**Background**

Shopping centres, cinemas and leisure parks want to sell soft-serve ice cream without staff. They need a robotic ice cream vending kiosk that prepares each cup in view of the customer and hands it over. An operator visits to refill and wash it. Customers order at the machine and pay by phone.

**Goals**

- Serve two flavours or their twist, with a choice of three sauces and three dry toppings.
- Hold at least 20 L of mix and 250 cups between refills.
- Handle the operator's paper cup: 85 mm across the rim, 66 mm at the foot, 50 mm high, nesting at 7 mm. A filled cup weighs up to 0.3 kg.
- Deliver a serving within two minutes of the order.
- Keep the stored mix at or below 5 °C.
- Let one person refill and wash it from the front. Whatever touches the mix comes out without tools or is washed in place.

**Constraints**

- Indoor use on a level floor. Floor space is at most 1200 mm wide and 1400 mm deep, under a 2.5 m ceiling.
- Mass at most 450 kg empty. Two people must be able to roll it into place.
- Supply is 230 V, single phase, 16 A. Working power is at most 2500 W.
- Customers must not reach the machinery. Anything that closes near a hand may push with at most 100 N. Opening the machine must stop the robot.
- Volume is 300 a year. It is a middle-priced product: cost matters, but less than hygiene and uptime.
- The maker is a sheet-metal and machining shop. It cannot pay for injection moulds, casting dies or press tools at this volume, and a small team assembles each kiosk by hand.

---

**What the brief asks of the machine**

A cup must visit a cup store, an ice cream outlet, sauces, toppings and a hand-over place. The robot lifts only 0.3 kg, so its own motors are the larger load. The heavy duties are freezing, beating and carrying about 400 kg on wheels.

**Decisions**

1. **A wet chamber in front, machinery behind and below.** A deck at 540 mm and a stepped partition separate them. The chamber reaches back over the freezer, so the mix is filled from the front. The door spans the whole front and has a 670 x 677 mm window of 5 mm toughened glass.

2. **A four-axis arm carries the cup.** A gantry would need about 680 mm of travel across and 400 mm in depth, with its rails under dripping nozzles. The arm needs one sealed base and one cable gland in the deck. Waist, shoulder and elbow place the cup, and the wrist keeps it level.
   - The links are 185 and 120 mm, with 210 mm from wrist to cup.
   - The rear topping chute is furthest out, 477 mm from the waist.
   - The pickup pocket is the hardest reach, because the cup enters high. It asks for 296 mm from shoulder to wrist; at the elbow's 15° limit the links give 302 mm.

3. **Geared steppers with brakes drive every joint.** Stretched level, the arm asks these torques:

| Joint | Needed | Rated |
|---|---|---|
| Shoulder | 9.81 x 0.70 kg m = 6.9 N m | 10.5 N m |
| Elbow | 9.81 x 0.24 kg m = 2.4 N m | 3.3 N m |
| Wrist | 9.81 x 0.075 kg m = 0.7 N m | 3.3 N m |

   The waist lifts nothing and has the same type of motor as the elbow. Its two 6805 bearings stand 12 mm apart between centres, so tilting by about 7 N m loads each with 7 / 0.012 = 580 N. The level joints each run in a double-row 3803 bearing. Two 4 mm dowels on a 26 mm circle pass the torque: 12 N m / 0.026 m = 460 N each at the shoulder's peak.

4. **A passive fork holds the cup under its rim.** A gripper would add a motor, a cable and a crushing force on paper. The fork's bore is 81 mm and its mouth 76 mm. The 79 mm neck cannot slip out, but the narrower body passes once the cup stands and the fork drops.

5. **Four cup tubes on a turning magazine.** One stack of 250 cups would be 50 + 249 x 7 = 1793 mm high, and there are 664 mm under the ceiling. Four stacks of 75 are 568 mm each. Four scrolls on one toothed belt hold the stack and wedge off the lowest cup.

6. **Two freezing cylinders share one condensing unit.** Two half-size units would draw as much power, yet each flavour could then call on only 700 W of cooling. A shared unit can give all 1400 W to the cylinder in use. Its 900 W input, 1100 W of beater output and a 350 W supply come to 2350 W before motor losses.
   - Each cylinder has a 96 mm bore and its own refrigerant valve.
   - Each beater has a 0.55 kW motor and a 7.5:1 worm reducer, which give 187 rpm and 24 N m.
   - Each hopper holds 194 x 378 x 164 mm = 12 L. It is cooled under its floor and on both long walls, and poured foam surrounds hoppers and cylinders.

7. **A clear head that comes off by hand.** Three pistons open three outlets, and slanted ports feed the middle one from both cylinders. Detent pins free the pistons from their actuators, four hand nuts free the head, and the beaters then draw out forward. The nozzles unscrew by hand.

8. **Dry toppings by auger, sauces by peristaltic pump.** In the pumps, sauce stays inside a tube. The augers run in acetal troughs under lift-off canisters.

9. **A pickup pocket with an inner shutter.** The hatch stays open to the customer, while the shutter closes the pocket's side towards the arm. A small stepper limits its force by size: 2π x 0.13 N m / 0.008 m = 102 N before friction, and about 60 N after it. A light curtain behind the hatch stops shutter and arm.

10. **A welded tube frame under thin skins.** Folded skins alone would need heavy gauges round the large door and rear openings. Tubes of 40 x 40 and 40 x 20 mm with 2 mm walls take the loads, so the side and roof skins can be 1.2 mm and the chamber's side liners 1 mm. Each of the four castors is rated for 500 kg.

**Making 300 a year without hard tools**

- Frame: sawn tube, welded with the skins, liners and brackets, then coated as one.
- Sheet parts: laser-cut and folded. Coated mild steel serves the cabinet, and 304 the freezer, drip and sauce trays and pickup pocket. These trays are folded channels with welded ends, so they hold liquid.
- Arm: upper arm and forearm milled from 6061 bar, each with both seats bored in one set-up. The hubs are turned from 304, with broached keyways.
- Food parts: pistons and nozzles turned from acetal, and the head milled from clear copolyester.
- Scrolls, motor covers and lock striker: sintered PA12, which needs no mould.
- Freezer surround: vacuum-formed over a simple raised tool.
- Signs: laser-cut acrylic in layers.
- Bought: motors, bearings, condensing unit, castors, screen, lock, pumps, sensors and safety relays.

**Leads, pipes and stopping**

- One six-core cable runs from motor to motor in white conduit. A loop under the deck pays out for the waist's ±135°.
- Door leads cross the hinge in a clamped loop.
- The door switch, an inner stop button and the light curtain cut power to arm and shutter. A spring-return key lets the operator drain and wash with the door open, while the arm stays dead.
- The drip tray, gutter and cylinder seals drain into a 10 L tank that slides out in front.

**Assembly and service**

1. Weld and coat the cabinet, then fit the castors.
2. Build the freezer on the bench, test its pipes for leaks and pour the foam.
3. Slide it in from the rear, bolt down the condensing unit and braze the circuit.
4. Fit beaters, head, toppings, pumps and cup dropper.
5. Fit the electrical tray. Build the arm from its base outward and bolt it to the deck.
6. Hang the door, close the rear and screw on the roof sign.
7. Home the arm, teach its stations, and test earthing and interlocks.

**Check against the brief**

The model below still lacks the beaters' common power limit and the hoppers' filling chute; it can't be released until both are settled.

| Target | Verdict |
|---|---|
| Two flavours, twist, three sauces, three toppings | Met |
| 20 L of mix, 250 cups | Met: 24 L and 300 |
| Given cup, 0.3 kg | Load met by the torques above; dropping the cups one at a time is to be tested |
| Serving in two minutes | To be tested. At rated speed no arm move takes over 3 s, and freezing 0.3 kg at about 210 kJ/kg takes at least 63 kJ / 1400 W = 45 s. Beating also heats the mix, by up to 24 N m x 19.6 rad/s = 470 W a cylinder, so a twist at full torque takes 63 kJ / 460 W = 137 s. The beaters' real load and the frozen stock in the cylinders must be shown to cover a run of twists, or the cooling must grow |
| Mix at 5 °C or below | To be tested; the hoppers have no agitator |
| Refilling and washing from the front, without tools | Head, pistons, nozzles and beaters come out by hand; hoppers and cylinders are washed in place. The reach into the hoppers is to be tested |
| 1200 x 1400 mm, 2.5 m ceiling | Met: 1075 mm over the hinge and about 1150 mm with the rear castors turned outward, 1268 mm over handle and rear screws, about 2200 mm to the sign's tip |
| 450 kg, rolled by two people | To be weighed and tried; estimated at 350 kg, perhaps nearer 400 |
| 230 V, 16 A, 2500 W | Missed at full load, where the motor losses exceed the 150 W left. The controller must hold the two inverters' joint input to what cooling and the 24 V supply leave of 2500 W; how much longer a twist then takes is to be tested |
| 100 N | To be tested; about 60 N expected |
| Robot stops when opened, machinery out of reach | Stop circuit provided; reach through the hatch to be tested |
| Order at the machine, pay by phone | Touchscreen, computer and cellular router provided; the software is still to be written and tried |
| Middle price | Not costed; parts and working hours at 300 a year must be priced before release |

**Weak spots that stay open**

- The shoulder's 3 mm key is worked hard. At peak it presses the hub with 3000 N / (1.2 x 18 mm) = 140 MPa. 304 yields at about 200 MPa, so the hub bears a single peak, but its wear over many starts isn't shown. An endurance run must settle that, or the hub needs a harder steel.
- The hoppers' middles lie about 770 mm behind the front opening, a long reach when pouring. A loose stainless chute, hooked on the hopper's front edge, must bring the pouring point forward over the freezer's housing; it is one more part to wash.
- The right vent's slots open 0.049 m², against 0.078 m² at the condenser duct's mouth. The insect mesh behind them takes a further share. A hot-room test must confirm the airflow, or the vent needs more slots.
- The lower seal ring on each piston crosses a port at every draw, so the ports' edges need rounding by hand.
- The rear beater bush loses its press fit in the cold. Two O-rings seal it and are meant to keep it from turning; if it creeps in a cold run, its flange needs a locking pin.

design.py (build123d, millimetres) builds the pieces and their assembly, and ends with product, the parts list, where each made piece names the folder of its shop programs. Its other words: bodies: what moves as one, the first standing still; joins: how the copies of a body hold; joints: a tree, each at 0 in the pose drawn; stops: copies that meet at the end of a range; couples: gears, screws, belts and cables; cables: drawn only; order: each copy with the way it comes from, and how far; show: about six seconds of the product at work; carries: the load of its use; yearly: how many are made in a year; spec: the ratings, loads, sizes and flows of such a product; drives: what moves each axis; tools: tool points with their payload; tolerances: datums, sizes and fits that matter, by piece. Part 1 of 7:

FILE: design.py
"""Robotic soft-serve kiosk: a four-axis arm carries a cup from the magazine past the freezer, sauces and toppings to a pickup pocket."""

import math
from collections import Counter
from functools import cache

from build123d import *


# Cabinet
HALF_W, FRONT, REAR = 535, -620, 620
BOTTOM, ROOF, SHOULDER_R = 105, 1725, 100
EAVE = ROOF - SHOULDER_R
SKIN, PANEL, LINER, PLATE = 1.2, 1.5, 1, 2  # sheet gauges
EDGE_BREAK = 0.3  # brushed on to the cut edges of the outer sheets
TUBE, SLIM, TUBE_WALL, TUBE_R = 40, 20, 2, 3  # frame tubes 40 x 40 and 40 x 20
DOOR_DEPTH, DOOR_GAP = 40, 5
DOOR_SEAL_W, DOOR_SEAL_T = 12, 7.5  # the door squeezes it by a third
DOOR_IN = FRONT + PANEL
DOOR_BACK = DOOR_IN + DOOR_DEPTH
CAB_FRONT, CAB_REAR = DOOR_BACK + DOOR_GAP, REAR - SKIN
CAB_DEPTH, CAB_MID = CAB_REAR - CAB_FRONT, (CAB_REAR + CAB_FRONT) / 2
FRAME_X = HALF_W - SKIN
POST_IN = FRAME_X - SLIM
POST_X = FRAME_X - SLIM / 2
WALL = POST_IN - LINER
CASTOR_PLATE_T = 8
BASE_Z = BOTTOM + CASTOR_PLATE_T
POST_FOOT, POST_TOP = BASE_Z + TUBE, EAVE - TUBE
FLOOR = POST_FOOT + PLATE
FRONT_POST_Y, REAR_POST_Y = CAB_FRONT + TUBE / 2, CAB_REAR - TUBE / 2
BRACKET_POST_YS, MID_POST_Y = ((-300, -135), (-408, -152)), -5  # behind the left and the right gussets
CASTOR_RAIL_STEP = 100
REAR_CASTOR_RAIL_Y = 380
BASE_RAIL_YS = (FRONT_POST_Y, FRONT_POST_Y + CASTOR_RAIL_STEP, CAB_MID, REAR_CASTOR_RAIL_Y, REAR_CASTOR_RAIL_Y + CASTOR_RAIL_STEP, REAR_POST_Y)
CASTOR_INSET, CASTOR_PLATE_W, CASTOR_STEM, CASTOR_TOP = 56, 106, 12, 9
CASTOR_WHEEL_D, CASTOR_WHEEL_W, CASTOR_TRAIL, CASTOR_SWIVEL = 76, 46, 52, -30
FRONT_CASTOR_X, REAR_CASTOR_X = 340, 480
CASTORS = [(s * x, rail - TUBE / 2 + CASTOR_INSET) for x, rail in ((FRONT_CASTOR_X, FRONT_POST_Y), (REAR_CASTOR_X, REAR_CASTOR_RAIL_Y)) for s in (-1, 1)]
TRIM_W = 20
ROOF_RAIL_XS, HEADER_INSET = (-250, 0, 250), 5
VENT_Y, VENT_Z, VENT_W, VENT_H, VENT_LAP = 255, 395, 430, 340, 12
VENT_COLUMNS, VENT_ROWS, VENT_SLOT = 5, 20, (72, 7)
REAR_VENT_Z, REAR_VENT_ROWS = 620, 18  # behind the beater motors
REAR_SCREW_ZS = (200, 650, 1100, 1550)
SHEET_PILOT = 3.2  # for ST4.2 tapping screws
RIVET_NUT_HOLE, RIVET_NUT_HEAD = 7, 9  # countersunk M5 rivet nut
CLINCH_HOLE, SMALL_CLINCH_HOLE = 5.4, 4.2  # self-clinching nuts M4 and M3

# Chamber
DECK = 540
PARTITION_Y, STEP_Z, UPPER_WALL_Y = 15, 1160, 430
CEILING = POST_TOP - SKIN
FREEZER_GAP = (-296, 277, 686)  # the partition's opening: left, right, foot
WALL_PANEL_W, WALL_PANEL_SCREW_SPAN, WALL_PANEL_SCREW_Z = 548, 520, 1195
WALL_PANEL_TOP, WALL_GAP_W = 1400, 502
STEP_COVER_LAP, STEP_SCREW_YS, STEP_SEAL = 18, (60, 380), (8, 6)
DECK_SEAL_Z, DECK_SEAL_T, SEAL_PRESS = 505, 20, 2
LEDGE_X, LEDGE_Z, LEDGE_SCREW_Z = (-455, 480), 646, 670
LEDGE_SCREW_XS, LEDGE_W, LEDGE_LIP = (-260, 0, 260), 40, 14
LEDGE_L = LEDGE_X[1] - LEDGE_X[0] - 2 * LINER  # between its stop ends
LEDGE_SPOUT_X, LEDGE_SPOUT_D, LEDGE_SPOUT_L, LEDGE_HOSE_FEED = -442, 8, 14, (-498, -30)
WALL_POST_Y, WALL_POST_W = -302, 40
WALL_RAILS = ((770, 80), (643, 30))  # height of the middle, width
WALL_CHANNEL_DEPTH, WALL_RAIL_FLANGE, WALL_RAIL_SCREWS = 10, 16, [(y, 667) for y in (-515, -360)]
UV_LAMP_Y, UV_LAMP_Z, UV_LAMP_L = -150, 642, 210
LIGHT_AT, LIGHT_L = (-115, -470), 600
DRIP_TRAY, DRIP_TRAY_AT, DRIP_TRAY_H = (352, 190), (6, -85), 14
SAUCE_TRAY, SAUCE_TRAY_AT = (170, 220), (274, -275)
DRAIN_AT, DRAIN_D, DRAIN_L = (150, -150), 20, 16
DRAIN_SOCKET_D, DRAIN_SOCKET_L = 25, 38
TANK_AT, TANK, TANK_NECK = (415, -250), (170, 300, 200), (60, 25)  # slides out at the front
TANK_SENSOR_Z = 325
DROPPER_FEED, AUGER_FEED, PUMP_FEED, GROMMET_D = (-178, 890), (-235, 1075), (-210, 704), 20  # y, z in the liners
LEAD_HOLE, PAN_FEED_D, WIDE_FEED_D = 8, 16, 25  # for grommets
PEDESTAL_X, PEDESTAL_Y, PEDESTAL_TOP = (285, 470), (-566, -435), 744

# Door
WINDOW_X, WINDOW_Z, WINDOW_W, WINDOW_H = -118, 912, 670, 677
GLASS_T, GLASS_LAP, GASKET_T = 5, 12, 2
CLIP_STUD, CLIP_W, GASKET_SQUEEZE = 14, 40, 0.6  # the stud is measured from the gasket's edge
SCREEN_X, SCREEN_Z, SCREEN_W, SCREEN_H = -210, 1494, 476, 268
SCREEN_CASE, SCREEN_EARS = (520, 312, 38), (540, 220)
BEZEL_W, BEZEL_H, BEZEL_R, BEZEL_T = 536, 336, 28, 8
TAPE_T, TAPE_W = 0.8, 19
HATCH_X, HATCH_Z, HATCH_W, HATCH_H = 370, 859, 150, 202
LOCK_X, LOCK_Z, LOCK_BARREL = 392, 632, 22
STRIKER_T, STRIKER_TOE, STRIKER_RAMP, STRIKER_SCREW_ZS = 4.5, 1, (-4, 32), (-21, -34)  # heights from the lock's axis
TONGUE_Y, TONGUE_T, TONGUE_W, TONGUE_L, TONGUE_LAP, TONGUE_BEVEL = PEDESTAL_Y[0] + PLATE + STRIKER_T, 6, 24, 50, 20, 1
SPEAKER_X, SPEAKER_Z, SPEAKER_STUDS = -115, 465, 60
GRILLE_RINGS, GRILLE_HOLE = ((0, 1), (9, 6), (18, 12)), 3.5  # radius, holes
DOOR_RAIL_ZS, DOOR_STILE_Z = (511, 1314), 150
STUD_BASE_D, STUD_BASE_T = 20, 1
STUD_Y = DOOR_IN + STUD_BASE_T
HINGE_X, HINGE_Y, HINGE_Z, HINGE_L, KNUCKLES = -HALF_W - 2, DOOR_BACK + DOOR_GAP / 2, 166, 1400, 35
HINGE_END_PLAY = 2.5  # over each of the door's knuckles
POCKET_X, POCKET_REAR, POCKET_Z = (285, 455), -438, (748, 972)
POCKET_STUDS = ((470, 790), (470, 930), (300, 1020), (300, 1180))
POCKET_CUP_Y, MAT_T, MAT_RECESS = -525, 8, 110
CURTAIN, CURTAIN_Y, CURTAIN_SCREWS = (160, 20, 8), -607, 140
SHUTTER_Y, SHUTTER_W, SHUTTER_Z, SHUTTER_H, SHUTTER_STROKE = -522, 168, 755, 212, 210
SHUTTER_SCREW_X, SHUTTER_NUT_Z, SHUTTER_MOTOR_Z, SHUTTER_LEAD = 258, 980, 1240, 8
GUIDE_W, GUIDE_T, GUIDE_LAP, GUIDE_L, GUIDE_SCREW_ZS = 14, 6, 5, 436, (30, 124, 218, 312, 406)
GUIDE_DEPTH, GUIDE_R, GUIDE_SCREW_OUT = 2, 3.5, 2
SHUTTER_LIP = (150, 12)  # a blunt closing edge

# Signs; heights on the roof sign are from the roof
SIGN_Y, SIGN_BOARD_T, SIGN_FIGURE_T = -535, 10, 15
BANNER_W, BANNER_H, ARCH_H = 516, 222, 300
PLAQUES, PLAQUE_Z, PLAQUE_H = ((-160, 152), (88, 306)), 122, 84  # middle, width
BEAR_HEAD, BEAR_TILT = (349, 182, 96, 84), -14  # x, height, half axes
BEAR_ROUNDS = ((296, 254, 41), (441, 219, 41), (366, 266, 18), (385, 47, 20))  # ears, tuft, tail
BEAR_BODY = (333, 72, 42, 52)
BEAR_LIMBS = ((378, 90, 84, 34), (320, 36, 104, 50))  # x, height, length, width
SUNDAE_X, SUNDAE_Z = -12, 231
SUNDAE_CUP = ((96, 0), (104, 54), (114, 62), (114, 82))
SUNDAE_SWIRL = ((104, 82), (96, 116), (78, 140), (62, 166), (48, 190), (28, 206), (12, 230), (-8, 240), (-20, 230), (-10, 218), (-16, 202), (-38, 188), (-56, 172), (-64, 150), (-88, 138), (-102, 114), (-104, 82))
SIGN_LAMPS = ((-349, 182), (349, 182), (-160, 122), (88, 122), (SUNDAE_X, 320))
SIGN_SCREWS, SIGN_FOOT_XS, SIGN_FOOT = ((-310, 50), (-100, 40), (100, 40), (310, 50), (-200, 200), (200, 200)), (-300, -100, 100, 300), 70
SIGN_FEED, SIGN_THREAD = (30, -440), 8
LAMP_MODULE = (70, 18, 5)
RAINBOW_Z, RAINBOW_R, RAINBOW_TIP = 205, 243, (17, 446, 18)
CLOUDS = ((251, 220, 45), (220, 256, 40), (177, 190, 45), (112, 189, 30), (57, 189, 30), (0, 189, 30))  # x, z, radius; mirrored
RAINBOW_RIM_T, RAINBOW_FACE_T = 12, 5
RAINBOW_SCREWS, RAINBOW_LAMPS = ((-245, 222), (245, 222), (0, 425)), ((-110, 260), (110, 260), (0, 350))

# Arm; u runs along the level axes to the right, v forward, heights are from the deck
ARM_X, ARM_Y = -88, -465
WAIST_ANGLE, SHOULDER_ANGLE, ELBOW_ANGLE, WRIST_ANGLE = 28, 44, 104, -120
UPPER_ARM_L, FOREARM_L, HAND_L = 185, 120, 210
ARM_BASE, ARM_BASE_H, ARM_BASE_BOLTS = 145, 23, 116
BASE_DRAIN_XS, BASE_DRAIN = (-35, 0), 6
SKIRT_D, SKIRT_Z, SKIRT_H, SKIRT_SCREW_U = 130, 24, 9, 57
WAIST_PLATE_Z, WAIST_PLATE_T = SKIRT_Z + SKIRT_H, 8
WAIST_PLATE_TOP = WAIST_PLATE_Z + WAIST_PLATE_T
BOX_U, BOX_W, BOX_TOP = (-104, 75), 76, 127
BOX_END_SCREW_Z = WAIST_PLATE_Z + WAIST_PLATE_T / 2
BOX_SCREWS = ((-80, BOX_END_SCREW_Z), (35, BOX_END_SCREW_Z), (69, 80))  # u, height
SHOULDER_Z, SHOULDER_FOOT_V = 98, 24
LINK_T, LINK_GAP, WRIST_LINK_T = 12, 1, 8
HUB_END_R, SEAT_END_R = 21, 29
NEMA17, NEMA17_BOLTS, NEMA17_PILOT = 42.3, 31, 22  # NEMA 17 face
GEAR_SHAFT, GEAR_SHAFT_L, GEAR_KEY, GEAR_PILOT = 8, 25, 3, 26
ARM_MOTOR, SHOULDER_MOTOR, SHOULDER_PLUG = (38, 40, 22), (48, 48, 38), (16, 12, 22)  # lengths of gearbox, motor and tail
KEYWAY_TOP, HUB_WELL, LINK_LIP, SHAFT_WASHER_T = GEAR_SHAFT / 2 + 1.4, 13, 23, 1.6
LINK_BEARING, WAIST_BEARING = (17, 26, 7), (25, 37, 7)  # double-row 3803, and 6805
LINK_BEARING_Z, WAIST_BEARING_ZS = 2.5, (4, 16)
HUB_SPIGOT, HUB_CAP_D, HUB_CAP_T, HUB_BOLTS = 18, 34, 8, 26
HUB_DOWEL, HUB_DOWEL_L, HUB_DOWEL_POSITION = 4, 16, 0.02  # ISO 2338
WAIST_HUB_SHOULDER, WAIST_HUB_HEAD, WAIST_HUB_HEAD_H, WAIST_HUB_SEAT = 28, 32, 10, 3  # the head sits so deep in the waist plate
WAIST_HUB_BOLTS, WAIST_HUB_THREAD, WAIST_LEAD_IN = 23, 8, 0.5
WAIST_SPACER_Z = WAIST_BEARING_ZS[0] + WAIST_BEARING[2]
WAIST_SPACER_H = WAIST_BEARING_ZS[1] - WAIST_SPACER_Z
WRIST_DISC_D = 66
STEM_L, STEM_H, FORK_SCREW_XS = 144, 14, (118, 134)
FORK_BORE, FORK_RIM, FORK_MOUTH, FORK_ROOT, FORK_T = 81, 7, 76, 104, 4
CUP_SENSOR_X, SENSOR_SCREWS = 158, 18
COVER_AF, COVER_Z = 51, (-37, -111)
COVER_SCREW_ZS, COVER_GLAND_X, COVER_NUT_SEAT, HOME_LEAD_Y = (-43, -84), 11, 2, 8
# Each home sensor is covered on one side of its mark only, so that its signal tells which way to search
HOME_SENSOR, SHOULDER_HOME_SENSOR, WAIST_HOME_SENSOR = (-26, 0), (29, -8), (0, 38)
WAIST_FLAG, WAIST_FLAG_W, WAIST_FLAG_DEPTH = (-50, 82), 12, 2.5  # from and to what angle under the skirt
HOME_SENSOR_L, HOME_GAP, SKIRT_RECESS = 26, 0.5, 5  # the gap is set by the sensor's thread and nut
DECK_CONDUIT, DECK_CONDUIT_SCREWS, BOX_CONDUIT_U, BOX_GLAND_Z = (-269, -488), 40, -87, 68

# Cup dropper
CUP_RIM, CUP_NECK, CUP_FOOT, CUP_H, CUP_BEAD, CUP_NEST = 85, 79, 66, 50, 3, 7
MAGAZINE_X, MAGAZINE_Y, MAGAZINE_D, TUBE_OFFSET = -367, -142, 264, 54
OUTLET_X, OUTLET_Y, OUTLET_D = MAGAZINE_X + TUBE_OFFSET, MAGAZINE_Y - TUBE_OFFSET, 88
PAN_X, PAN_Y, PAN_Z, PAN_TOP = (-500, -223), (-310, -98), 854, 909
PAN_FLOOR = PAN_Z + PLATE
DROPPER_PLATE_T, SLIDE_PLATE_T, MAGAZINE_T = 3, 8, 24
SLIDE_Z = PAN_TOP + DROPPER_PLATE_T
SLIDE_TOP = SLIDE_Z + SLIDE_PLATE_T
MAGAZINE_Z = SLIDE_TOP + 1
CUP_TUBE_D, CUP_TUBE_Z = 92, MAGAZINE_Z + 6
CUP_TUBE_TOP, TUBE_RING_Z = 1380, 1350  # a full stack of 75 stands 110 higher; the room above takes a sleeve of 22
MAGAZINE_HEX = 17
SCROLL_R, SCROLL_PIN, SCROLL_TEETH, PULLEY_D, BELT_Z, BELT_W = 53, 5, 30, 18.6, 870, 6  # GT2
SCROLL_DRIVE, BELT_TAKE_UP, SCROLL_TIP = (-371, -262), 4, 12.5
SCROLL_MOTOR_Z = 877
IDLER_D, BELT_T, SCROLL_NECK = 12, 0.7, 14
STACK_SENSOR = (-269, -240)
LOWEST_CUP_Z = 814
PILLARS = ((-488, -298), (-235, -298), (-235, -182), (-490, -205))
BRACKET_TIP, BRACKET_H, BRACKET_HOLES = -378, 100, ((-502, 80), (-502, 10), (-404, 10))
DROPPER_SCREWS = ((-470, -200), (-450, -235), (-470, -115), (-395, -115))
GUSSET_L, GUSSET_H, DROPPER_GUSSET_YS = 135, 112, (-288, -135)
WORM_BOLTS, WORM_BOLT_X = (42, 28), 9  # the small gearmotor's four M4

# Freezer; x is from its own middle
FREEZER_X, FREEZER_W = 12, 492
FREEZER_FRONT, FREEZER_REAR, FREEZER_Z, FREEZER_TOP = -15, 420, 695, 1175
FREEZER_IN = FREEZER_W / 2 - LINER
BEARER_YS, FREEZER_BOLT_X = (45, 245), 205
HOUSING_Y, HOUSING_Z, HOUSING_BAND = -165, 953, 25
HOUSING_SCREW_Y, HOUSING_SCREW_ZS = 0, (985, 1120)
SIDE_SCREWS = ((60, 712), (230, 712), (60, 1150), (380, 1150))  # y, z
BARREL_X, BARREL_Z, BARREL_OD, BARREL_ID = 66, 845, 102, 96
HEAD_Y, BARREL_END, HEAD_PLATE_T = -75, 235, 5
DRIVE_PLATE_Y, DRIVE_PLATE_T, NECK_D, REDUCER_FLANGE_T = 267, 8, 50, 8
REDUCER_Y, REDUCER_BOLTS, WORM_OFFSET, REDUCER_RATIO = 355, 84, 50, 7.5  # size 50 worm reducer
COIL_TUBE, COIL_Y, COIL_PITCH, COIL_TURNS = 9.5, -58, 15, 16.5
COIL_R = (BARREL_OD + COIL_TUBE) / 2 + 0.05
FOAM_T, FOAM_R, FOAM_REAR, LID_FOAM_T = 28, 81, 256, 20
FRONT_SLOT_D, HEAD_POSTS, HEAD_POST_D = 126, (240, 112), 12
LIQUID_HOLE, SUCTION_Z, WEEP_Y = (148, 140), 930, 262  # where pipes pass the base and the drive plate
HOPPER_X, HOPPER_Y, HOPPER_W, HOPPER_L, HOPPER_Z, HOPPER_TOP = 105, 195, 196, 380, 990, 1187
HOPPER_LOOP, HOPPER_LOOP_R, HOPPER_TUBE = (70, 340), 20, 6.35
WALL_RUNS, WALL_PITCH, WALL_COIL_ZS = 4, 34, (32, 57)  # the lowest run over the floor, on the inner and the outer wall
HOPPER_PROBE_Z, LEVEL_PROBE_Y, LEVEL_PROBE_D = 80, 150, 16
PROBE, CAP_PROBE_R = (8, 24, 5), 38
FEED_Y, FEED_D, AIR_BORE, AIR_TUBE_H = 212, 25, 14, 172  # 12 L stand 164 deep
BEATER_SHAFT, TANG, TANG_D, BEATER_PIN = 20, 12, 18, 12
TANG_L, FRONT_BUSH_D, BEATER_FLOAT = 35, 18, 2
BLADE_BEVEL, BLADE_ROOT, BLADE_NOTCH_R, BLADE_FLOAT = 3, 3, 1.6, 0.6
BLADE_NOTCHES = ((8.4, 3), (5.6, 4), (8.4, 3))  # width and depth at each spider; the middle one keys the blade
SPIDER_YS, SPIDER_T, SPIRAL_R, SPIRAL_ROD, BLADE_T = (-62, 58, 214), 5, 32, 8, 6
VANE_YS, VANE_T, VANE_TILT, VANE_GAP = (-29, 25), 3, 30, 0.8
HEAD_W, HEAD_H, HEAD_T, HEAD_R = 268, 140, 25, 26
BLOCK_W, BLOCK_Z, BLOCK_Y = 184, (BARREL_Z - HEAD_H / 2, 872), -146
HEAD_STUDS, HAND_NUT_D, HAND_NUT_L = (222, 88), 30, 46
PISTON_Y, PISTON_PITCH, PISTON_D, PISTON_Z, PISTON_TOP, PISTON_STROKE = -122, 64, 30, 783, 940, 30
PISTON_RING_ZS, PISTON_GROOVE, PISTON_PIN_Z, PISTON_PIN_ANGLE = (790, 821), (25, 4), 930, 30
PISTON_FORK, PISTON_FORK_DEPTH = 12, 20
NOZZLE_THREAD, NOZZLE_PITCH, NOZZLE_RELIEF, NOZZLE_SEAT, NOZZLE_BORE = 32, 1.5, 2.5, 10.5, 23
STAR_HUB, STAR_D, STAR_SLOT, STAR_POINTS, STAR_T = 11, 20, 3, 6, 2.5
PORT_D, TWIST_PORT, TWIST_PORT_END, TWIST_PORT_D = 16, (36, 826), 800, 12
PORT_Z = BARREL_Z - (BARREL_ID - PORT_D) / 2  # level with the cylinder's floor, which it drains
HEAD_DOWEL, HEAD_DOWEL_L, HEAD_DOWEL_SPAN, HEAD_SWITCH_Z, HEAD_SWITCH_D = 8, 16, 110, 877, 6
ACTUATOR_Z = 1023
SURROUND, SURROUND_FACE, SURROUND_DEPTH, SURROUND_R, SURROUND_T = (344, 196), (300, 166), 52, 30, 2
CONDENSER_AT, CONDENSER_BOLTS = (255, VENT_Y), (390, 350)
DUCT_X, DUCT, DUCT_MOUTH, DUCT_FOOT_YS, FAN_Z = 473, (460, 425, 58), 280, (120, 340), 165

# The pistons' pins pull out by hand when the head comes off for washing
DETENT_PIN_D = 5  # pin diameter
DETENT_PIN_GRIP = 30  # grip length, shoulder to ball
DETENT_PIN_TIP = 6  # length past the grip
DETENT_PIN_BALL = 2  # ball diameter
DETENT_PIN_OUT = 0.45  # how far the ball stands out
DETENT_PIN_SHOULDER = 8  # shoulder diameter
DETENT_PIN_ST = 2  # shoulder thickness
DETENT_PIN_TAB = 8  # height of the flattened end above the shoulder
DETENT_PIN_TT = 3  # thickness of the flattened end
DETENT_PIN_EYE = 2.4  # hole for the ring
DETENT_PIN_WIRE = 1.5  # ring wire
DETENT_PIN_RING = 22  # ring, outer diameter

# Toppings and sauces
SHELF_X, SHELF_Y, SHELF_Z, SHELF_T = 268, (-420, -140), 915, 4
TOPPING_YS, SHELF_GUSSET_YS = (-370, -280, -190), (-408, -152)
TROUGH_X, TROUGH_W, AUGER_Z, AUGER_BORE = (282, 418), 50, 940, 26
CHUTE_X, CHUTE_D, CHUTE_Z, CANISTER_X = 302, 25, 850, 362
CANISTER_NECK, TROUGH_INLET = 40, 24
CHUTE_SEAT, CHUTE_SEAT_H = CHUTE_D + 0.3, 9
TROUGH_SCREWS = ((335, 18), (400, -18))
AUGER_MOTOR_X, AUGER_FOOT_X = 426, 470
AUGER_WIRE, AUGER_R, AUGER_PITCH, AUGER_TURNS = 4, 10, 20, 5
SAUCE_Y, SAUCE_Z, SAUCE_XS, SAUCE_SCREW_XS = -326, 860, (224, 249, 274), (276, 290)
PUMP_X, PUMP_Z, PUMP_YS, PUMP_BOLTS = 440, 745, (-330, -250, -170), 52
PUMP_PORT = 12  # from the bracket, and from the middle
HOSE_D, HOSE_BORE, HOSE_BEND = 6, 4, 18
BARB_D, BARB_BORE, BARB_L, PUMP_FOOT = 4.4, 3, 8, 22

TRAY_Y, TRAY_X, TRAY_TOP, TRAY_FOOT_XS = -290, (-475, 315), 478, (-455, -200, 90, 305)
SUPPLY_AT, BOARD_AT, RAIL_AT, SHORT_RAIL_AT, FILTER_AT = (-335, 250), (-335, 405), (-50, 250), (-152, 405), (165, 250)
STOP_AT, WASH_AT = (276, 250), (276, 405)
GUARD_X, GUARD_DEPTH, GUARD_TOP, GUARD_GAP = (-473, 232), 142, 496, 8
GUARD_FOOT_XS, GUARD_FOOT, GUARD_SLOT = (-400, -170, 170), 62, (52, 434)  # the slot's width and floor
BOARD, BOARD_SCREWS, BOARD_PROPS, BOARD_STAND = (200, 100, 1.6), (190, 90), (70, 36), 7
DRIVER_XS, INVERTER_XS, UNIT_Z = [-62 + 34 * k for k in range(4)], (100, 180), 400
MAINS_FEED, COMPRESSOR_FEED = (200, 190), (80, 305)
LANE_Z, DOOR_LANE_Y, POST_LANE_Y, CLAMP_Z = 488, -588, -545, 412  # where the cables run: under the deck, behind the door's rails, down the hinge post
DOOR_LANE_Z, PANEL_LANE_Z = 470, 328
MOTOR_PLUGS = ("scroll", "magazine", "auger 1", "auger 2", "auger 3", "pump 1", "pump 2", "pump 3")
COIL_PLUGS = ("left valve", "right valve", "hopper valve", "contactor")
LIGHT_PLUGS = ("UV lamp", "chamber light", "roof sign", "bezel light", "rainbow")
PLUG_ROW = 42  # from the board's middle
BOARD_PLUGS = {  # x on the board, and the upper or lower row
    **{name: (-78 + 17 * k, 1) for k, name in enumerate(MOTOR_PLUGS)},
    **{name: (55 + 10 * k, 1) for k, name in enumerate(COIL_PLUGS)},
    **{name: (42 + 10 * k, -1) for k, name in enumerate(LIGHT_PLUGS)},
    **{name: (x, -1) for name, x in (("supply", -81), ("stop loop", -66), ("computer", -48), ("bus", -33), ("stack sensor", -17), ("hatch sensor", -4), ("left probe", 12), ("right probe", 24))},
}
DOOR_SWITCH_X, INLET_X, INLET_Z = 270, -400, 200

X, Y, Z = Vector(1, 0, 0), Vector(0, 1, 0), Vector(0, 0, 1)
LOW = (Align.CENTER, Align.CENTER, Align.MIN)
SIDES = (-1, 1)


def level(z):
    return Plane.XY.offset(z)


def facing_front(y):
    """The plane at y: its x and y are X and Z, its normal is -Y."""
    return Plane.XZ.offset(-y)


def facing_right(x):
    """The plane at x: its x and y are Y and Z, its normal is +X."""
    return Plane.YZ.offset(x)


def aimed(point, axis, across=None):
    """A place at point whose z lies along axis."""
    return Location(Plane(origin=point, x_dir=across, z_dir=axis))


def grid(w, h, x=0, y=0):
    return [(x + i * w / 2, y + j * h / 2) for i in SIDES for j in SIDES]


def ring(d, count, start=0):
    return [(d / 2 * math.cos(a), d / 2 * math.sin(a)) for a in (math.radians(start + 360 * k / count) for k in range(count))]


def rounded_face(w, h, r):
    with BuildSketch() as shape:
        RectangleRounded(w, h, r)
    return shape.sketch


def octagon(af, corner):
    with BuildSketch() as shape:
        Rectangle(af, af)
        chamfer(shape.vertices(), corner)
    return shape.sketch


def folded(points, t, radius=None):
    """The section of a bent sheet: one skin follows the points, and the metal lies to their left."""
    points, radius = [Vector(p) for p in points], radius or t
    ways = [(b - a).normalized() for a, b in zip(points, points[1:])]
    skins = []
    for shift in (0, t):
        edges, here = [], points[0] + Z.cross(ways[0]) * shift
        for corner, a, b in zip(points[1:], ways, ways[1:]):
            hand = math.copysign(1, a.cross(b).Z)
            r = radius + t * (hand > 0)
            centre = corner - a * r * math.tan(math.radians(a.get_angle(b)) / 2) + Z.cross(a) * r * hand
            start, middle, end = (centre - Z.cross(w) * (r * hand - shift) for w in (a, (a + b).normalized(), b))
            edges += [Edge.make_line(here, start), Edge.make_three_point_arc(start, middle, end)]
            here = end
        skins.append(edges + [Edge.make_line(here, points[-1] + Z.cross(ways[-1]) * shift)])
    ends = [Edge.make_line(p, p + Z.cross(w) * t) for p, w in ((points[0], ways[0]), (points[-1], ways[-1]))]
    return Face(Wire(skins[0] + skins[1] + ends))


def bent_sheet(plane, points, t, length, radius=None):
    """Feature: a bent section drawn on plane and run along its normal."""
    extrude(plane * folded(points, t, radius), amount=length, dir=plane.z_dir)


def break_edges(sheet, t, size, round_holes=False):
    """Feature: a chamfer on both sides of a sheet's outline and openings, and of its round holes where these lie open; size 0 leaves the blank as it is cut."""
    if size:
        skins = [face for face in sheet.faces() if face.area > t * face.outer_wire().length / 2]
        rims = [edge for face in skins for edge in face.edges() if round_holes or not edge.is_closed]
        chamfer([edge for edge, count in Counter(rims).items() if count == 1], size)


def block(xs, ys, zs, mode=Mode.ADD):
    """Feature: a block between two x, two y and two z."""
    with Locations((sum(xs) / 2, sum(ys) / 2, sum(zs) / 2)):
        Box(abs(xs[1] - xs[0]), abs(ys[1] - ys[0]), abs(zs[1] - zs[0]), mode=mode)


def bosses(plane, points, d, height, mode=Mode.ADD):
    """Feature: round bosses that rise from plane."""
    with Locations(plane), Locations(*points):
        Cylinder(d / 2, height, align=LOW, mode=mode)


def holes(plane, points, d, depth):
    """Feature: holes that sink into plane."""
    bosses(plane.offset(-depth), points, d, depth, Mode.SUBTRACT)


def countersink(screw):
    """Across the mouth, for an ISO 10642 head."""
    return 2.24 * screw + 0.1


def sunk(plane, points, d, head, depth):
    """Feature: holes with a 90 degree countersink."""
    holes(plane, points, d, depth)
    with Locations(plane), Locations(*points):
        Cone(d / 2, head / 2, (head - d) / 2, align=(Align.CENTER, Align.CENTER, Align.MAX), mode=Mode.SUBTRACT)


def countersunk(plane, points, screw, depth):
    """Feature: clearance holes countersunk for ISO 10642 heads."""
    sunk(plane, points, {3: 3.4, 4: 4.5}[screw], countersink(screw), depth)


def turned(*points, mode=Mode.ADD):
    """Feature: the outline (radius, z) revolved about Z."""
    revolve(Face(Wire.make_polygon([(r, 0, z) for r, z in points])), Axis.Z, mode=mode)


def pan(xs, ys, z, height, t, open_side=False):
    """Feature: a sheet pan whose floor lies at z, with walls up (height > 0) or down and closed corners; open_side leaves the +x wall out."""
    top, bend, way = z + height, 2 * t, math.copysign(1, height)
    x0, x1 = xs[0] + bend, xs[1] - bend * (not open_side)
    across = [(ys[0], top), (ys[0], z), (ys[1], z), (ys[1], top)]
    along = [(xs[0], top), (xs[0], z), (xs[1], z)] + [(xs[1], top)] * (not open_side)
    bent_sheet(facing_right(x0), across[:: int(way)], t, x1 - x0)
    bent_sheet(facing_front(ys[1] - bend), along[:: int(way)], t, ys[1] - ys[0] - 2 * bend)
    for y, inward in ((ys[0], t), (ys[1], -t)):
        block(xs, (y, y + inward), (z + way * 2.5 * t, top))


def stop_end(width, height, t):
    """The plate that is welded across the end of a folded channel, so that it holds liquid; in place of welded corners"""
    with BuildPart() as end:
        with BuildSketch() as outline:
            Rectangle(width, height, align=(Align.CENTER, Align.MIN))
            fillet(outline.vertices().group_by(Axis.Y)[0], 2 * t)
        extrude(amount=t)
    return end.part


def channel_ends(place, way, length):
    """The places of the two stop ends of a channel whose floor is centred on place."""
    return [place * aimed(s * way * length / 2, s * way, Z.cross(s * way)) for s in SIDES]


CENTRE = [(0, 0)]


# ---------------------------------------------------------------- frame and skins


def frame_tube(w, h, length):
    with BuildPart() as tube:
        with BuildSketch():
            RectangleRounded(w, h, TUBE_R)
            RectangleRounded(w - 2 * TUBE_WALL, h - 2 * TUBE_WALL, TUBE_R - TUBE_WALL, mode=Mode.SUBTRACT)
        extrude(amount=length)
    return tube.part


def make_base_side_rail():
    return frame_tube(TUBE, TUBE, CAB_DEPTH)


def make_base_cross_rail():
    return frame_tube(TUBE, TUBE, 2 * (FRAME_X - TUBE))


def make_post():
    return frame_tube(SLIM, TUBE, POST_TOP - POST_FOOT)


def rivet_nut_holes(points):
    """Feature: countersunk holes in a frame tube's narrow side."""
    sunk(facing_front(-TUBE / 2), points, RIVET_NUT_HOLE, RIVET_NUT_HEAD, TUBE_WALL)


def make_rivet_nut():
    r, head = RIVET_NUT_HOLE / 2, RIVET_NUT_HEAD / 2
    with BuildPart() as nut:
        turned((2.8, 0), (head, 0), (r, r - head), (r, -11.6), (r - 0.4, -12), (2.5, -12), (2.5, -6), (2.8, -6))
    return nut.part


def clinch_nut(d, hole, outside, h):
    with BuildPart() as nut:
        turned((d / 2, -0.9), (hole / 2, -0.9), (hole / 2, 0), (outside / 2, 0), (outside / 2, h), (d / 2, h))
    return nut.part


def make_rear_post():
    with BuildPart() as post:
        add(make_post())
        rivet_nut_holes([(0, z - POST_FOOT) for z in REAR_SCREW_ZS])
    return post.part


def make_top_rail():
    return frame_tube(SLIM, TUBE, CAB_DEPTH)


def make_cross_rail():
    return frame_tube(SLIM, TUBE, 2 * POST_IN)


def make_freezer_bearer():
    with BuildPart() as bearer:
        add(make_cross_rail())
        rivet_nut_holes([(0, POST_IN + FREEZER_X + s * FREEZER_BOLT_X) for s in SIDES])
    return bearer.part


def make_side_rail():
    return frame_tube(SLIM, TUBE, REAR_POST_Y - MID_POST_Y - TUBE)


def make_deck_rail():
    return frame_tube(SLIM, TUBE, MID_POST_Y - FRONT_POST_Y - SLIM)


def make_roof_rail():
    return frame_tube(SLIM, SLIM, CAB_DEPTH - 2 * HEADER_INSET - SKIN)


def make_castor_plate():
    with BuildPart() as plate:
        with BuildSketch():
            with Locations((0, (CASTOR_RAIL_STEP + TUBE) / 2 - CASTOR_INSET)):
                RectangleRounded(CASTOR_PLATE_W, CASTOR_RAIL_STEP + TUBE - 2, 5)
        extrude(amount=CASTOR_PLATE_T)
        holes(level(CASTOR_PLATE_T), CENTRE, CASTOR_STEM + 1, CASTOR_PLATE_T)
    return plate.part


CONDENSER_HOLES = grid(*CONDENSER_BOLTS, *CONDENSER_AT)
TRAY_FEET = [(x, TRAY_Y - 20) for x in TRAY_FOOT_XS]
GUARD_FEET = [(x, TRAY_Y - GUARD_DEPTH - GUARD_FOOT + 10) for x in GUARD_FOOT_XS]
DOOR_SWITCH_FEET = [(DOOR_SWITCH_X + s * 22, CAB_FRONT + 65) for s in SIDES]
INLET_FEET = [(INLET_X + s * 25, CAB_REAR - 65) for s in SIDES]
SIGN_FEET = [(x, SIGN_Y + SIGN_FOOT / 2) for x in SIGN_FOOT_XS]
DUCT_FEET = [(DUCT_X + 12, y) for y in DUCT_FOOT_YS]
EARTH_POINTS = ((100, -370), (-470, -490), (-470, 520), (-216, 340))  # for the supply, and the straps to door, rear panel and freezer
FLOOR_POINTS = [*TRAY_FEET, *DOOR_SWITCH_FEET, *INLET_FEET, *DUCT_FEET, *EARTH_POINTS, *GUARD_FEET]


def make_floor():
    with BuildPart() as floor:
        block((1 - POST_IN, POST_IN - 1), (CAB_FRONT + 6, CAB_REAR - 6), (0, PLATE))
        holes(level(PLATE), CONDENSER_HOLES, 9, PLATE)
        holes(level(PLATE), FLOOR_POINTS, CLINCH_HOLE, PLATE)
    return floor.part


def half_shell():
    """A side, its shoulder and half of the roof, in one sheet."""
    with BuildPart() as shell:
        bent_sheet(facing_front(REAR - TRIM_W), [(HALF_W, BOTTOM), (HALF_W, ROOF), (0, ROOF)], SKIN, REAR - TRIM_W - CAB_FRONT, SHOULDER_R - SKIN)
        with BuildSketch(facing_right(HALF_W)):
            with Locations((VENT_Y, VENT_Z)):
                RectangleRounded(VENT_W, VENT_H, 4)
        extrude(amount=-SKIN, mode=Mode.SUBTRACT)
        holes(level(ROOF), [p for p in SIGN_FEET if p[0] > 0], SHEET_PILOT, SKIN)
    return shell.part


def make_right_shell(edge_break=EDGE_BREAK):
    with BuildPart() as shell:
        add(half_shell())
        holes(level(ROOF), [SIGN_FEED], LEAD_HOLE, SKIN)
        break_edges(shell, SKIN, edge_break)
    return shell.part


def make_left_shell(edge_break=EDGE_BREAK):
    with BuildPart() as shell:
        add(mirror(half_shell(), Plane.YZ, mode=Mode.PRIVATE))
        break_edges(shell, SKIN, edge_break)
    return shell.part


def edge_band(w):
    """Half of a white edge, from the cabinet's foot to the middle of its top."""
    with BuildPart() as band:
        bent_sheet(facing_front(w / 2), [(HALF_W, BOTTOM), (HALF_W, ROOF), (0, ROOF)], SKIN, w, SHOULDER_R - SKIN)
    return band.part


def make_rear_trim(edge_break=EDGE_BREAK):
    with BuildPart() as trim:
        add(edge_band(TRIM_W))
        break_edges(trim, SKIN, edge_break)
    return trim.part


def make_vent_panel(edge_break=EDGE_BREAK):
    with BuildPart() as vent:
        with BuildSketch():
            RectangleRounded(VENT_W + 2 * VENT_LAP, VENT_H + 2 * VENT_LAP, 5)
            with GridLocations(VENT_W / VENT_COLUMNS, VENT_H / VENT_ROWS, VENT_COLUMNS, VENT_ROWS):
                SlotOverall(*VENT_SLOT, mode=Mode.SUBTRACT)
        extrude(amount=SKIN)
        break_edges(vent, SKIN, edge_break)
    return vent.part


def make_insect_mesh():
    with BuildPart() as mesh:
        Box(VENT_W + VENT_LAP, VENT_H + VENT_LAP, 0.5, align=LOW)
    return mesh.part


def make_header():
    """The plate that gives the roof its shape at each end."""
    with BuildPart() as header:
        with BuildSketch():
            SlotOverall(2 * FRAME_X, 2 * (SHOULDER_R - SKIN))
            split(bisect_by=Plane.ZX)
        extrude(amount=SKIN)
    return header.part


def make_rear_panel(edge_break=EDGE_BREAK):
    with BuildPart() as panel:
        block((0.5 - FRAME_X, FRAME_X - 0.5), (BASE_Z, EAVE - 2), (0, SKIN))
        holes(level(SKIN), [(s * POST_X, z) for s in SIDES for z in REAR_SCREW_ZS], 6.6, SKIN)
        with BuildSketch():
            with Locations((INLET_X, INLET_Z)):
                RectangleRounded(70, 50, 5)
            with Locations((0, REAR_VENT_Z)), GridLocations(VENT_W / VENT_COLUMNS, VENT_H / VENT_ROWS, VENT_COLUMNS, REAR_VENT_ROWS):  # room air comes in over the beater motors
                SlotOverall(*VENT_SLOT)
        extrude(amount=SKIN, mode=Mode.SUBTRACT)
        break_edges(panel, SKIN, edge_break)
    return panel.part


def make_castor_top():
    with BuildPart() as top:
        with BuildSketch():
            RegularPolygon(30, 6, major_radius=False)
        extrude(amount=-CASTOR_TOP)
        turned((0, -CASTOR_TOP), (12, -CASTOR_TOP), (12, -26), (20, -26), (20, -30), (0, -30))
        bosses(level(0), CENTRE, CASTOR_STEM, 20)
    return top.part


CASTOR_AXLE = (0, -CASTOR_TRAIL, CASTOR_WHEEL_D / 2 - BOTTOM)


def make_castor_frame():
    """Die-cast fork with its wound-up levelling foot."""
    axle = CASTOR_AXLE[1:]
    with BuildPart() as frame:
        with BuildSketch(Plane.YZ):
            with Locations(axle):
                Circle(24)
            Polygon((-44, -17), (-62, -52), (-52, -90), (30, -84), (44, -76), (44, -17), align=None)
        extrude(amount=37, both=True)
        chamfer(frame.faces().filter_by(Axis.X).edges(), 3)
        bosses(level(-17), CENTRE, 70, 17 - CASTOR_TOP)
        bosses(facing_right(-CASTOR_WHEEL_W / 2 - 1), [axle], CASTOR_WHEEL_D + 6, CASTOR_WHEEL_W + 2, Mode.SUBTRACT)
        bosses(facing_right(-40), [axle], 12, 80)
        bosses(level(-96), [(0, 17)], 50, 16)
        turned((0, -CASTOR_TOP), (12.1, -CASTOR_TOP), (12.1, -25.9), (20.1, -25.9), (20.1, -30.1), (0, -30.1), mode=Mode.SUBTRACT)
    return frame.part


def make_castor_wheel():
    with BuildPart() as wheel:
        Cylinder(CASTOR_WHEEL_D / 2, CASTOR_WHEEL_W)
        fillet(wheel.edges().filter_by(GeomType.CIRCLE), 4)
        Hole(6.05)
    return wheel.part


# ---------------------------------------------------------------- chamber

ARM_BOLTS = grid(ARM_BASE_BOLTS, ARM_BASE_BOLTS)
CONDUIT_SCREWS = grid(DECK_CONDUIT_SCREWS, DECK_CONDUIT_SCREWS, *DECK_CONDUIT)
UV_LAMP_SCREWS = [(UV_LAMP_Y + s * (UV_LAMP_L / 2 + 8), UV_LAMP_Z) for s in SIDES]
LIGHT_SCREWS = [(LIGHT_AT[0] + s * (LIGHT_L / 2 + 8), LIGHT_AT[1]) for s in SIDES]
UV_LAMP_FEED, LIGHT_FEED = (12 - WALL, 770), (LIGHT_AT[0] - LIGHT_L / 2 + 10, LIGHT_AT[1])
STEP_SCREWS = [(x, y) for x in (FREEZER_GAP[0] - STEP_COVER_LAP / 2, FREEZER_GAP[1] + STEP_COVER_LAP / 2) for y in STEP_SCREW_YS]
FREEZER_XS = [FREEZER_X + s * FREEZER_W / 2 for s in SIDES]
WALL_PANEL_SCREWS = [(FREEZER_X + s * WALL_PANEL_SCREW_SPAN / 2, z) for s in SIDES for z in (WALL_PANEL_SCREW_Z, WALL_PANEL_TOP - 15)]
KEEPER_X = LOCK_X + TONGUE_L - TONGUE_LAP
STRIKER_SCREWS = [(KEEPER_X + TONGUE_LAP / 2, LOCK_Z + z) for z in STRIKER_SCREW_ZS]


def make_deck():
    with BuildPart() as deck:
        block((-WALL, WALL), (CAB_FRONT, PARTITION_Y + SKIN), (-PLATE, 0))
        holes(level(0), [(ARM_X, ARM_Y)], 96, PLATE)
        holes(level(0), grid(ARM_BASE_BOLTS, ARM_BASE_BOLTS, ARM_X, ARM_Y), 6.6, PLATE)
        holes(level(0), [DECK_CONDUIT], 22, PLATE)
        holes(level(0), [LEDGE_HOSE_FEED], PAN_FEED_D, PLATE)
        holes(level(0), [DRAIN_AT], DRAIN_SOCKET_D - 3, PLATE)
        holes(level(0), CONDUIT_SCREWS, 4.5, PLATE)
    return deck.part


def liner_sheet():
    top, rear, step = POST_TOP, UPPER_WALL_Y + SKIN, PARTITION_Y + SKIN
    with BuildPart() as liner:
        with BuildSketch():
            Polygon((CAB_FRONT, DECK - PLATE), (step, DECK - PLATE), (step, STEP_Z - SKIN), (rear, STEP_Z - SKIN), (rear, top), (CAB_FRONT, top), align=None)
        extrude(amount=LINER)
    return liner.part


def make_left_liner():
    with BuildPart() as liner:
        add(liner_sheet())
        holes(level(LINER), UV_LAMP_SCREWS + WALL_RAIL_SCREWS, SHEET_PILOT, LINER)
        holes(level(LINER), [DROPPER_FEED], GROMMET_D, LINER)
    return liner.part


def make_right_liner():
    with BuildPart() as liner:
        add(liner_sheet())
        holes(level(LINER), [AUGER_FEED, PUMP_FEED], GROMMET_D, LINER)
    return liner.part


def make_partition():
    left, right, foot = FREEZER_GAP
    with BuildPart() as wall:
        bent_sheet(facing_right(-WALL), [(UPPER_WALL_Y + SKIN, STEP_Z), (PARTITION_Y, STEP_Z), (PARTITION_Y, DECK)], SKIN, 2 * WALL)
        block((left, right), (0, UPPER_WALL_Y + 10), (foot, STEP_Z), Mode.SUBTRACT)
        holes(facing_front(PARTITION_Y), [UV_LAMP_FEED], LEAD_HOLE, SKIN)
        holes(facing_front(PARTITION_Y), [(x, LEDGE_SCREW_Z) for x in LEDGE_SCREW_XS], SHEET_PILOT, SKIN)
        holes(level(STEP_Z), STEP_SCREWS, SHEET_PILOT, SKIN)
    return wall.part


def make_upper_wall():
    with BuildPart() as wall:
        block((-WALL, WALL), (UPPER_WALL_Y, UPPER_WALL_Y + SKIN), (STEP_Z, CEILING))
        block([FREEZER_X + s * WALL_GAP_W / 2 for s in SIDES], (0, UPPER_WALL_Y + 10), (STEP_Z, WALL_PANEL_TOP - STEP_COVER_LAP), Mode.SUBTRACT)
        holes(facing_front(UPPER_WALL_Y), WALL_PANEL_SCREWS, SHEET_PILOT, SKIN)
    return wall.part


def make_freezer_seal():
    """Rubber apron that closes the partition's upright face round the freezer."""
    left, right, foot = FREEZER_GAP
    with BuildPart() as seal:
        block((left - 15, right + 15), (foot - 10, STEP_Z - 3), (0, 3))
        block((left + 0.5, right - 0.5), (foot, STEP_Z), (0, 3))
        block((FREEZER_XS[0] - 0.5, FREEZER_XS[1] + 0.5), (FREEZER_Z - 0.5, STEP_Z), (0, 3), Mode.SUBTRACT)
    return seal.part


def make_step_cover():
    """Closes the step and the upper wall round the freezer, once that stands in its place."""
    left, right, _ = FREEZER_GAP
    with BuildPart() as cover:
        bent_sheet(facing_right(left - STEP_COVER_LAP), [(PARTITION_Y + SKIN, STEP_Z), (UPPER_WALL_Y, STEP_Z), (UPPER_WALL_Y, STEP_Z + 10)], LINER, right - left + 2 * STEP_COVER_LAP)
        block([FREEZER_X + s * WALL_PANEL_W / 2 for s in SIDES], (UPPER_WALL_Y - LINER, UPPER_WALL_Y), (STEP_Z + 10, WALL_PANEL_TOP))
        block((FREEZER_XS[0] - 2, FREEZER_XS[1] + 2), (0, FREEZER_REAR + 2), (STEP_Z, STEP_Z + LINER), Mode.SUBTRACT)
        holes(level(STEP_Z + LINER), STEP_SCREWS, 4.5, LINER)
        holes(facing_front(UPPER_WALL_Y - LINER), WALL_PANEL_SCREWS, 5.5, LINER)
    return cover.part


def make_step_seal():
    """Sticks on the step cover, and presses on the freezer's sides and back."""
    (w, h), (x0, x1), rear = STEP_SEAL, (FREEZER_XS[0] + SEAL_PRESS, FREEZER_XS[1] - SEAL_PRESS), FREEZER_REAR - SEAL_PRESS
    with BuildPart() as seal:
        block((x0 - w, x1 + w), (PARTITION_Y + SKIN, rear + w), (0, h))
        block((x0, x1), (0, rear), (0, h), Mode.SUBTRACT)
    return seal.part


def make_deck_seal():
    """Sticks on the door's lower rail, and presses on the rail under the deck; the door's cables rise through its slot."""
    with BuildPart() as seal:
        block((-POST_IN, POST_IN), (DOOR_IN + SLIM, FRONT_POST_Y - SLIM / 2 + SEAL_PRESS), (0, DECK_SEAL_T))
        with BuildSketch(), Locations((-POST_IN, DOOR_LANE_Y)):
            SlotOverall(80, 6)
        extrude(amount=DECK_SEAL_T, mode=Mode.SUBTRACT)
    return seal.part


def make_ceiling():
    with BuildPart() as ceiling:
        block((-WALL, WALL), (CAB_FRONT, UPPER_WALL_Y + SKIN), (0, SKIN))
        holes(level(SKIN), LIGHT_SCREWS, SHEET_PILOT, SKIN)
        holes(level(SKIN), [LIGHT_FEED], LEAD_HOLE, SKIN)
    return ceiling.part

def make_ledge():
    """A gutter for what runs down the freezer's front."""
    with BuildPart() as ledge:
        bent_sheet(facing_right(LEDGE_X[0] + LINER), [(-LEDGE_W, 0), (-LEDGE_W, -LEDGE_LIP), (0, -LEDGE_LIP), (0, 38)], LINER, LEDGE_L)
        holes(facing_front(-LINER), [(x, LEDGE_SCREW_Z - LEDGE_Z) for x in LEDGE_SCREW_XS], 5.5, LINER)
        holes(level(LINER - LEDGE_LIP), [(LEDGE_SPOUT_X, -LEDGE_W / 2)], LEDGE_SPOUT_D - 2, LINER)
    return ledge.part


def make_ledge_end():
    return stop_end(LEDGE_W, LEDGE_LIP, LINER)


def make_ledge_spout():
    return round_tube(LEDGE_SPOUT_D, 1, LEDGE_SPOUT_L)


def wall_channel(w, length):
    with BuildPart() as channel:
        bent_sheet(Plane.XY, [(0, -w / 2), (WALL_CHANNEL_DEPTH, -w / 2), (WALL_CHANNEL_DEPTH, w / 2), (0, w / 2)], SKIN, length)
    return channel.part


def make_wall_post():
    return wall_channel(WALL_POST_W, CEILING - PAN_Z - BRACKET_H)


def make_upper_wall_rail():
    return wall_channel(WALL_RAILS[0][1], DROPPER_GUSSET_YS[0] - CAB_FRONT - 10)


def make_lower_wall_rail():
    """Its own y points down."""
    (z, w), depth = WALL_RAILS[1], WALL_CHANNEL_DEPTH
    with BuildPart() as rail:
        bent_sheet(Plane.XY, [(SKIN, -w / 2 - WALL_RAIL_FLANGE), (SKIN, -w / 2), (depth, -w / 2), (depth, w / 2), (0, w / 2)], SKIN, UV_LAMP_SCREWS[0][0] - CAB_FRONT - 20)
        holes(facing_right(SKIN), [(z - height, y - CAB_FRONT - 5) for y, height in WALL_RAIL_SCREWS], 5, SKIN)
    return rail.part


def make_pedestal():
    """Stands under the pickup pocket; its front wall is the lock's keeper."""
    (x0, x1), (y0, y1) = PEDESTAL_X, PEDESTAL_Y
    with BuildPart() as pedestal:
        bent_sheet(Plane.XY, [((x0 + x1) / 2, y1), (x0, y1), (x0, y0), (x1, y0), (x1, y0 + 60)], PLATE, PEDESTAL_TOP - DECK)
        with BuildSketch(facing_front(y0)):
            with Locations((KEEPER_X, LOCK_Z - DECK)):
                RectangleRounded(80, 2 * TONGUE_L + 16, 8, align=(Align.MAX, Align.CENTER))
        extrude(amount=-PLATE, mode=Mode.SUBTRACT)
        holes(facing_front(y0), [(x, z - DECK) for x, z in STRIKER_SCREWS], 3.4, PLATE)
    return pedestal.part


def make_striker():
    """Lies behind the keeper. The tongue comes down its long ramp, and so draws the door on to its seal."""
    (land, toe), foot = STRIKER_RAMP, STRIKER_SCREW_ZS[1] - 7
    with BuildPart() as striker:
        with BuildSketch(Plane.YZ):
            Polygon((0, foot), (STRIKER_T, foot), (STRIKER_T, land), (STRIKER_TOE, toe), (STRIKER_TOE, toe + 10), (0, toe + 10), align=None)
        extrude(amount=TONGUE_LAP / 2, both=True)
        holes(facing_front(0), [(0, z) for z in STRIKER_SCREW_ZS], 3.4, STRIKER_T)
    return striker.part


def tray_channel(w, d):
    """Feature: a tray's floor, front and back, between its stop ends."""
    bent_sheet(facing_right(SKIN - w / 2), [(-d / 2, DRIP_TRAY_H), (-d / 2, 0), (d / 2, 0), (d / 2, DRIP_TRAY_H)], SKIN, w - 2 * SKIN)


def make_drip_tray():
    with BuildPart() as tray:
        tray_channel(*DRIP_TRAY)
        holes(level(SKIN), [(DRAIN_AT[0] - DRIP_TRAY_AT[0], DRAIN_AT[1] - DRIP_TRAY_AT[1])], DRAIN_D + 0.2, SKIN)
    return tray.part


def make_drip_tray_end():
    return stop_end(DRIP_TRAY[1], DRIP_TRAY_H, SKIN)


def make_sauce_tray():
    with BuildPart() as tray:
        tray_channel(*SAUCE_TRAY)
    return tray.part


def make_sauce_tray_end():
    return stop_end(SAUCE_TRAY[1], DRIP_TRAY_H, SKIN)


def round_tube(d, wall, length):
    with BuildPart() as tube:
        with BuildSketch():
            Circle(d / 2)
            Circle(d / 2 - wall, mode=Mode.SUBTRACT)
        extrude(amount=length)
    return tube.part


def make_drain_spout():
    return round_tube(DRAIN_D, 1.5, DRAIN_L)


def make_drain_socket():
    """Carries the hose under the deck; the tray's spout only hangs in it."""
    return round_tube(DRAIN_SOCKET_D, 1.5, DRAIN_SOCKET_L)


def make_tank_sensor():
    with BuildPart() as sensor:
        Box(20, 30, 11, align=LOW)
        chamfer(sensor.faces().sort_by(Axis.Z)[-1].edges(), 1)
    return sensor.part


def bottle(w, d, h, neck, neck_h):
    with BuildPart() as can:
        Box(w, d, h, align=LOW)
        fillet(can.edges(), 12)
        offset(amount=-1.5, mode=Mode.SUBTRACT)
        bosses(level(h - 1), CENTRE, neck, neck_h + 1)
        holes(level(h + neck_h), CENTRE, neck - 4, neck_h + 3)
    return can.part


def make_waste_tank():
    return bottle(*TANK, *TANK_NECK)


def hose(d, bore, bend, *corners):
    with BuildPart() as tube:
        with BuildLine() as path:
            FilletPolyline(*corners, radius=bend)
        with BuildSketch(Plane(path.line @ 0, z_dir=path.line % 0)):
            Circle(d / 2)
            Circle(bore / 2, mode=Mode.SUBTRACT)
        sweep(path=path.line)
    return tube.part


def make_drain_hose():
    """From the deck's socket, downhill all the way, into the tank's neck."""
    socket, neck = DECK - PLATE - DRAIN_SOCKET_L, FLOOR + TANK[2] + TANK_NECK[1]
    return hose(DRAIN_SOCKET_D + 4, DRAIN_SOCKET_D - 0.6, 45, (*DRAIN_AT, socket + 25), (*DRAIN_AT, socket - 45), (*TANK_AT, neck + 45), (*TANK_AT, neck - 15))


def lamp_batten(length, w, h):
    with BuildPart() as batten:
        Box(length + 32, w, 2, align=LOW)
        with GridLocations(length - 20, 1, 2, 1):
            Box(20, w, h, align=LOW)
        bosses(facing_right(-length / 2 + 20), [(0, h - 10)], 16, length - 40)
        holes(level(2), [(s * (length / 2 + 8), 0) for s in SIDES], 4.5, 2)
        holes(level(3), [(s * (length / 2 - 10), 0) for s in SIDES], 16, 3)
    return batten.part


def make_uv_lamp():
    return lamp_batten(UV_LAMP_L, 24, 30)


def make_chamber_light():
    return lamp_batten(LIGHT_L, 24, 24)
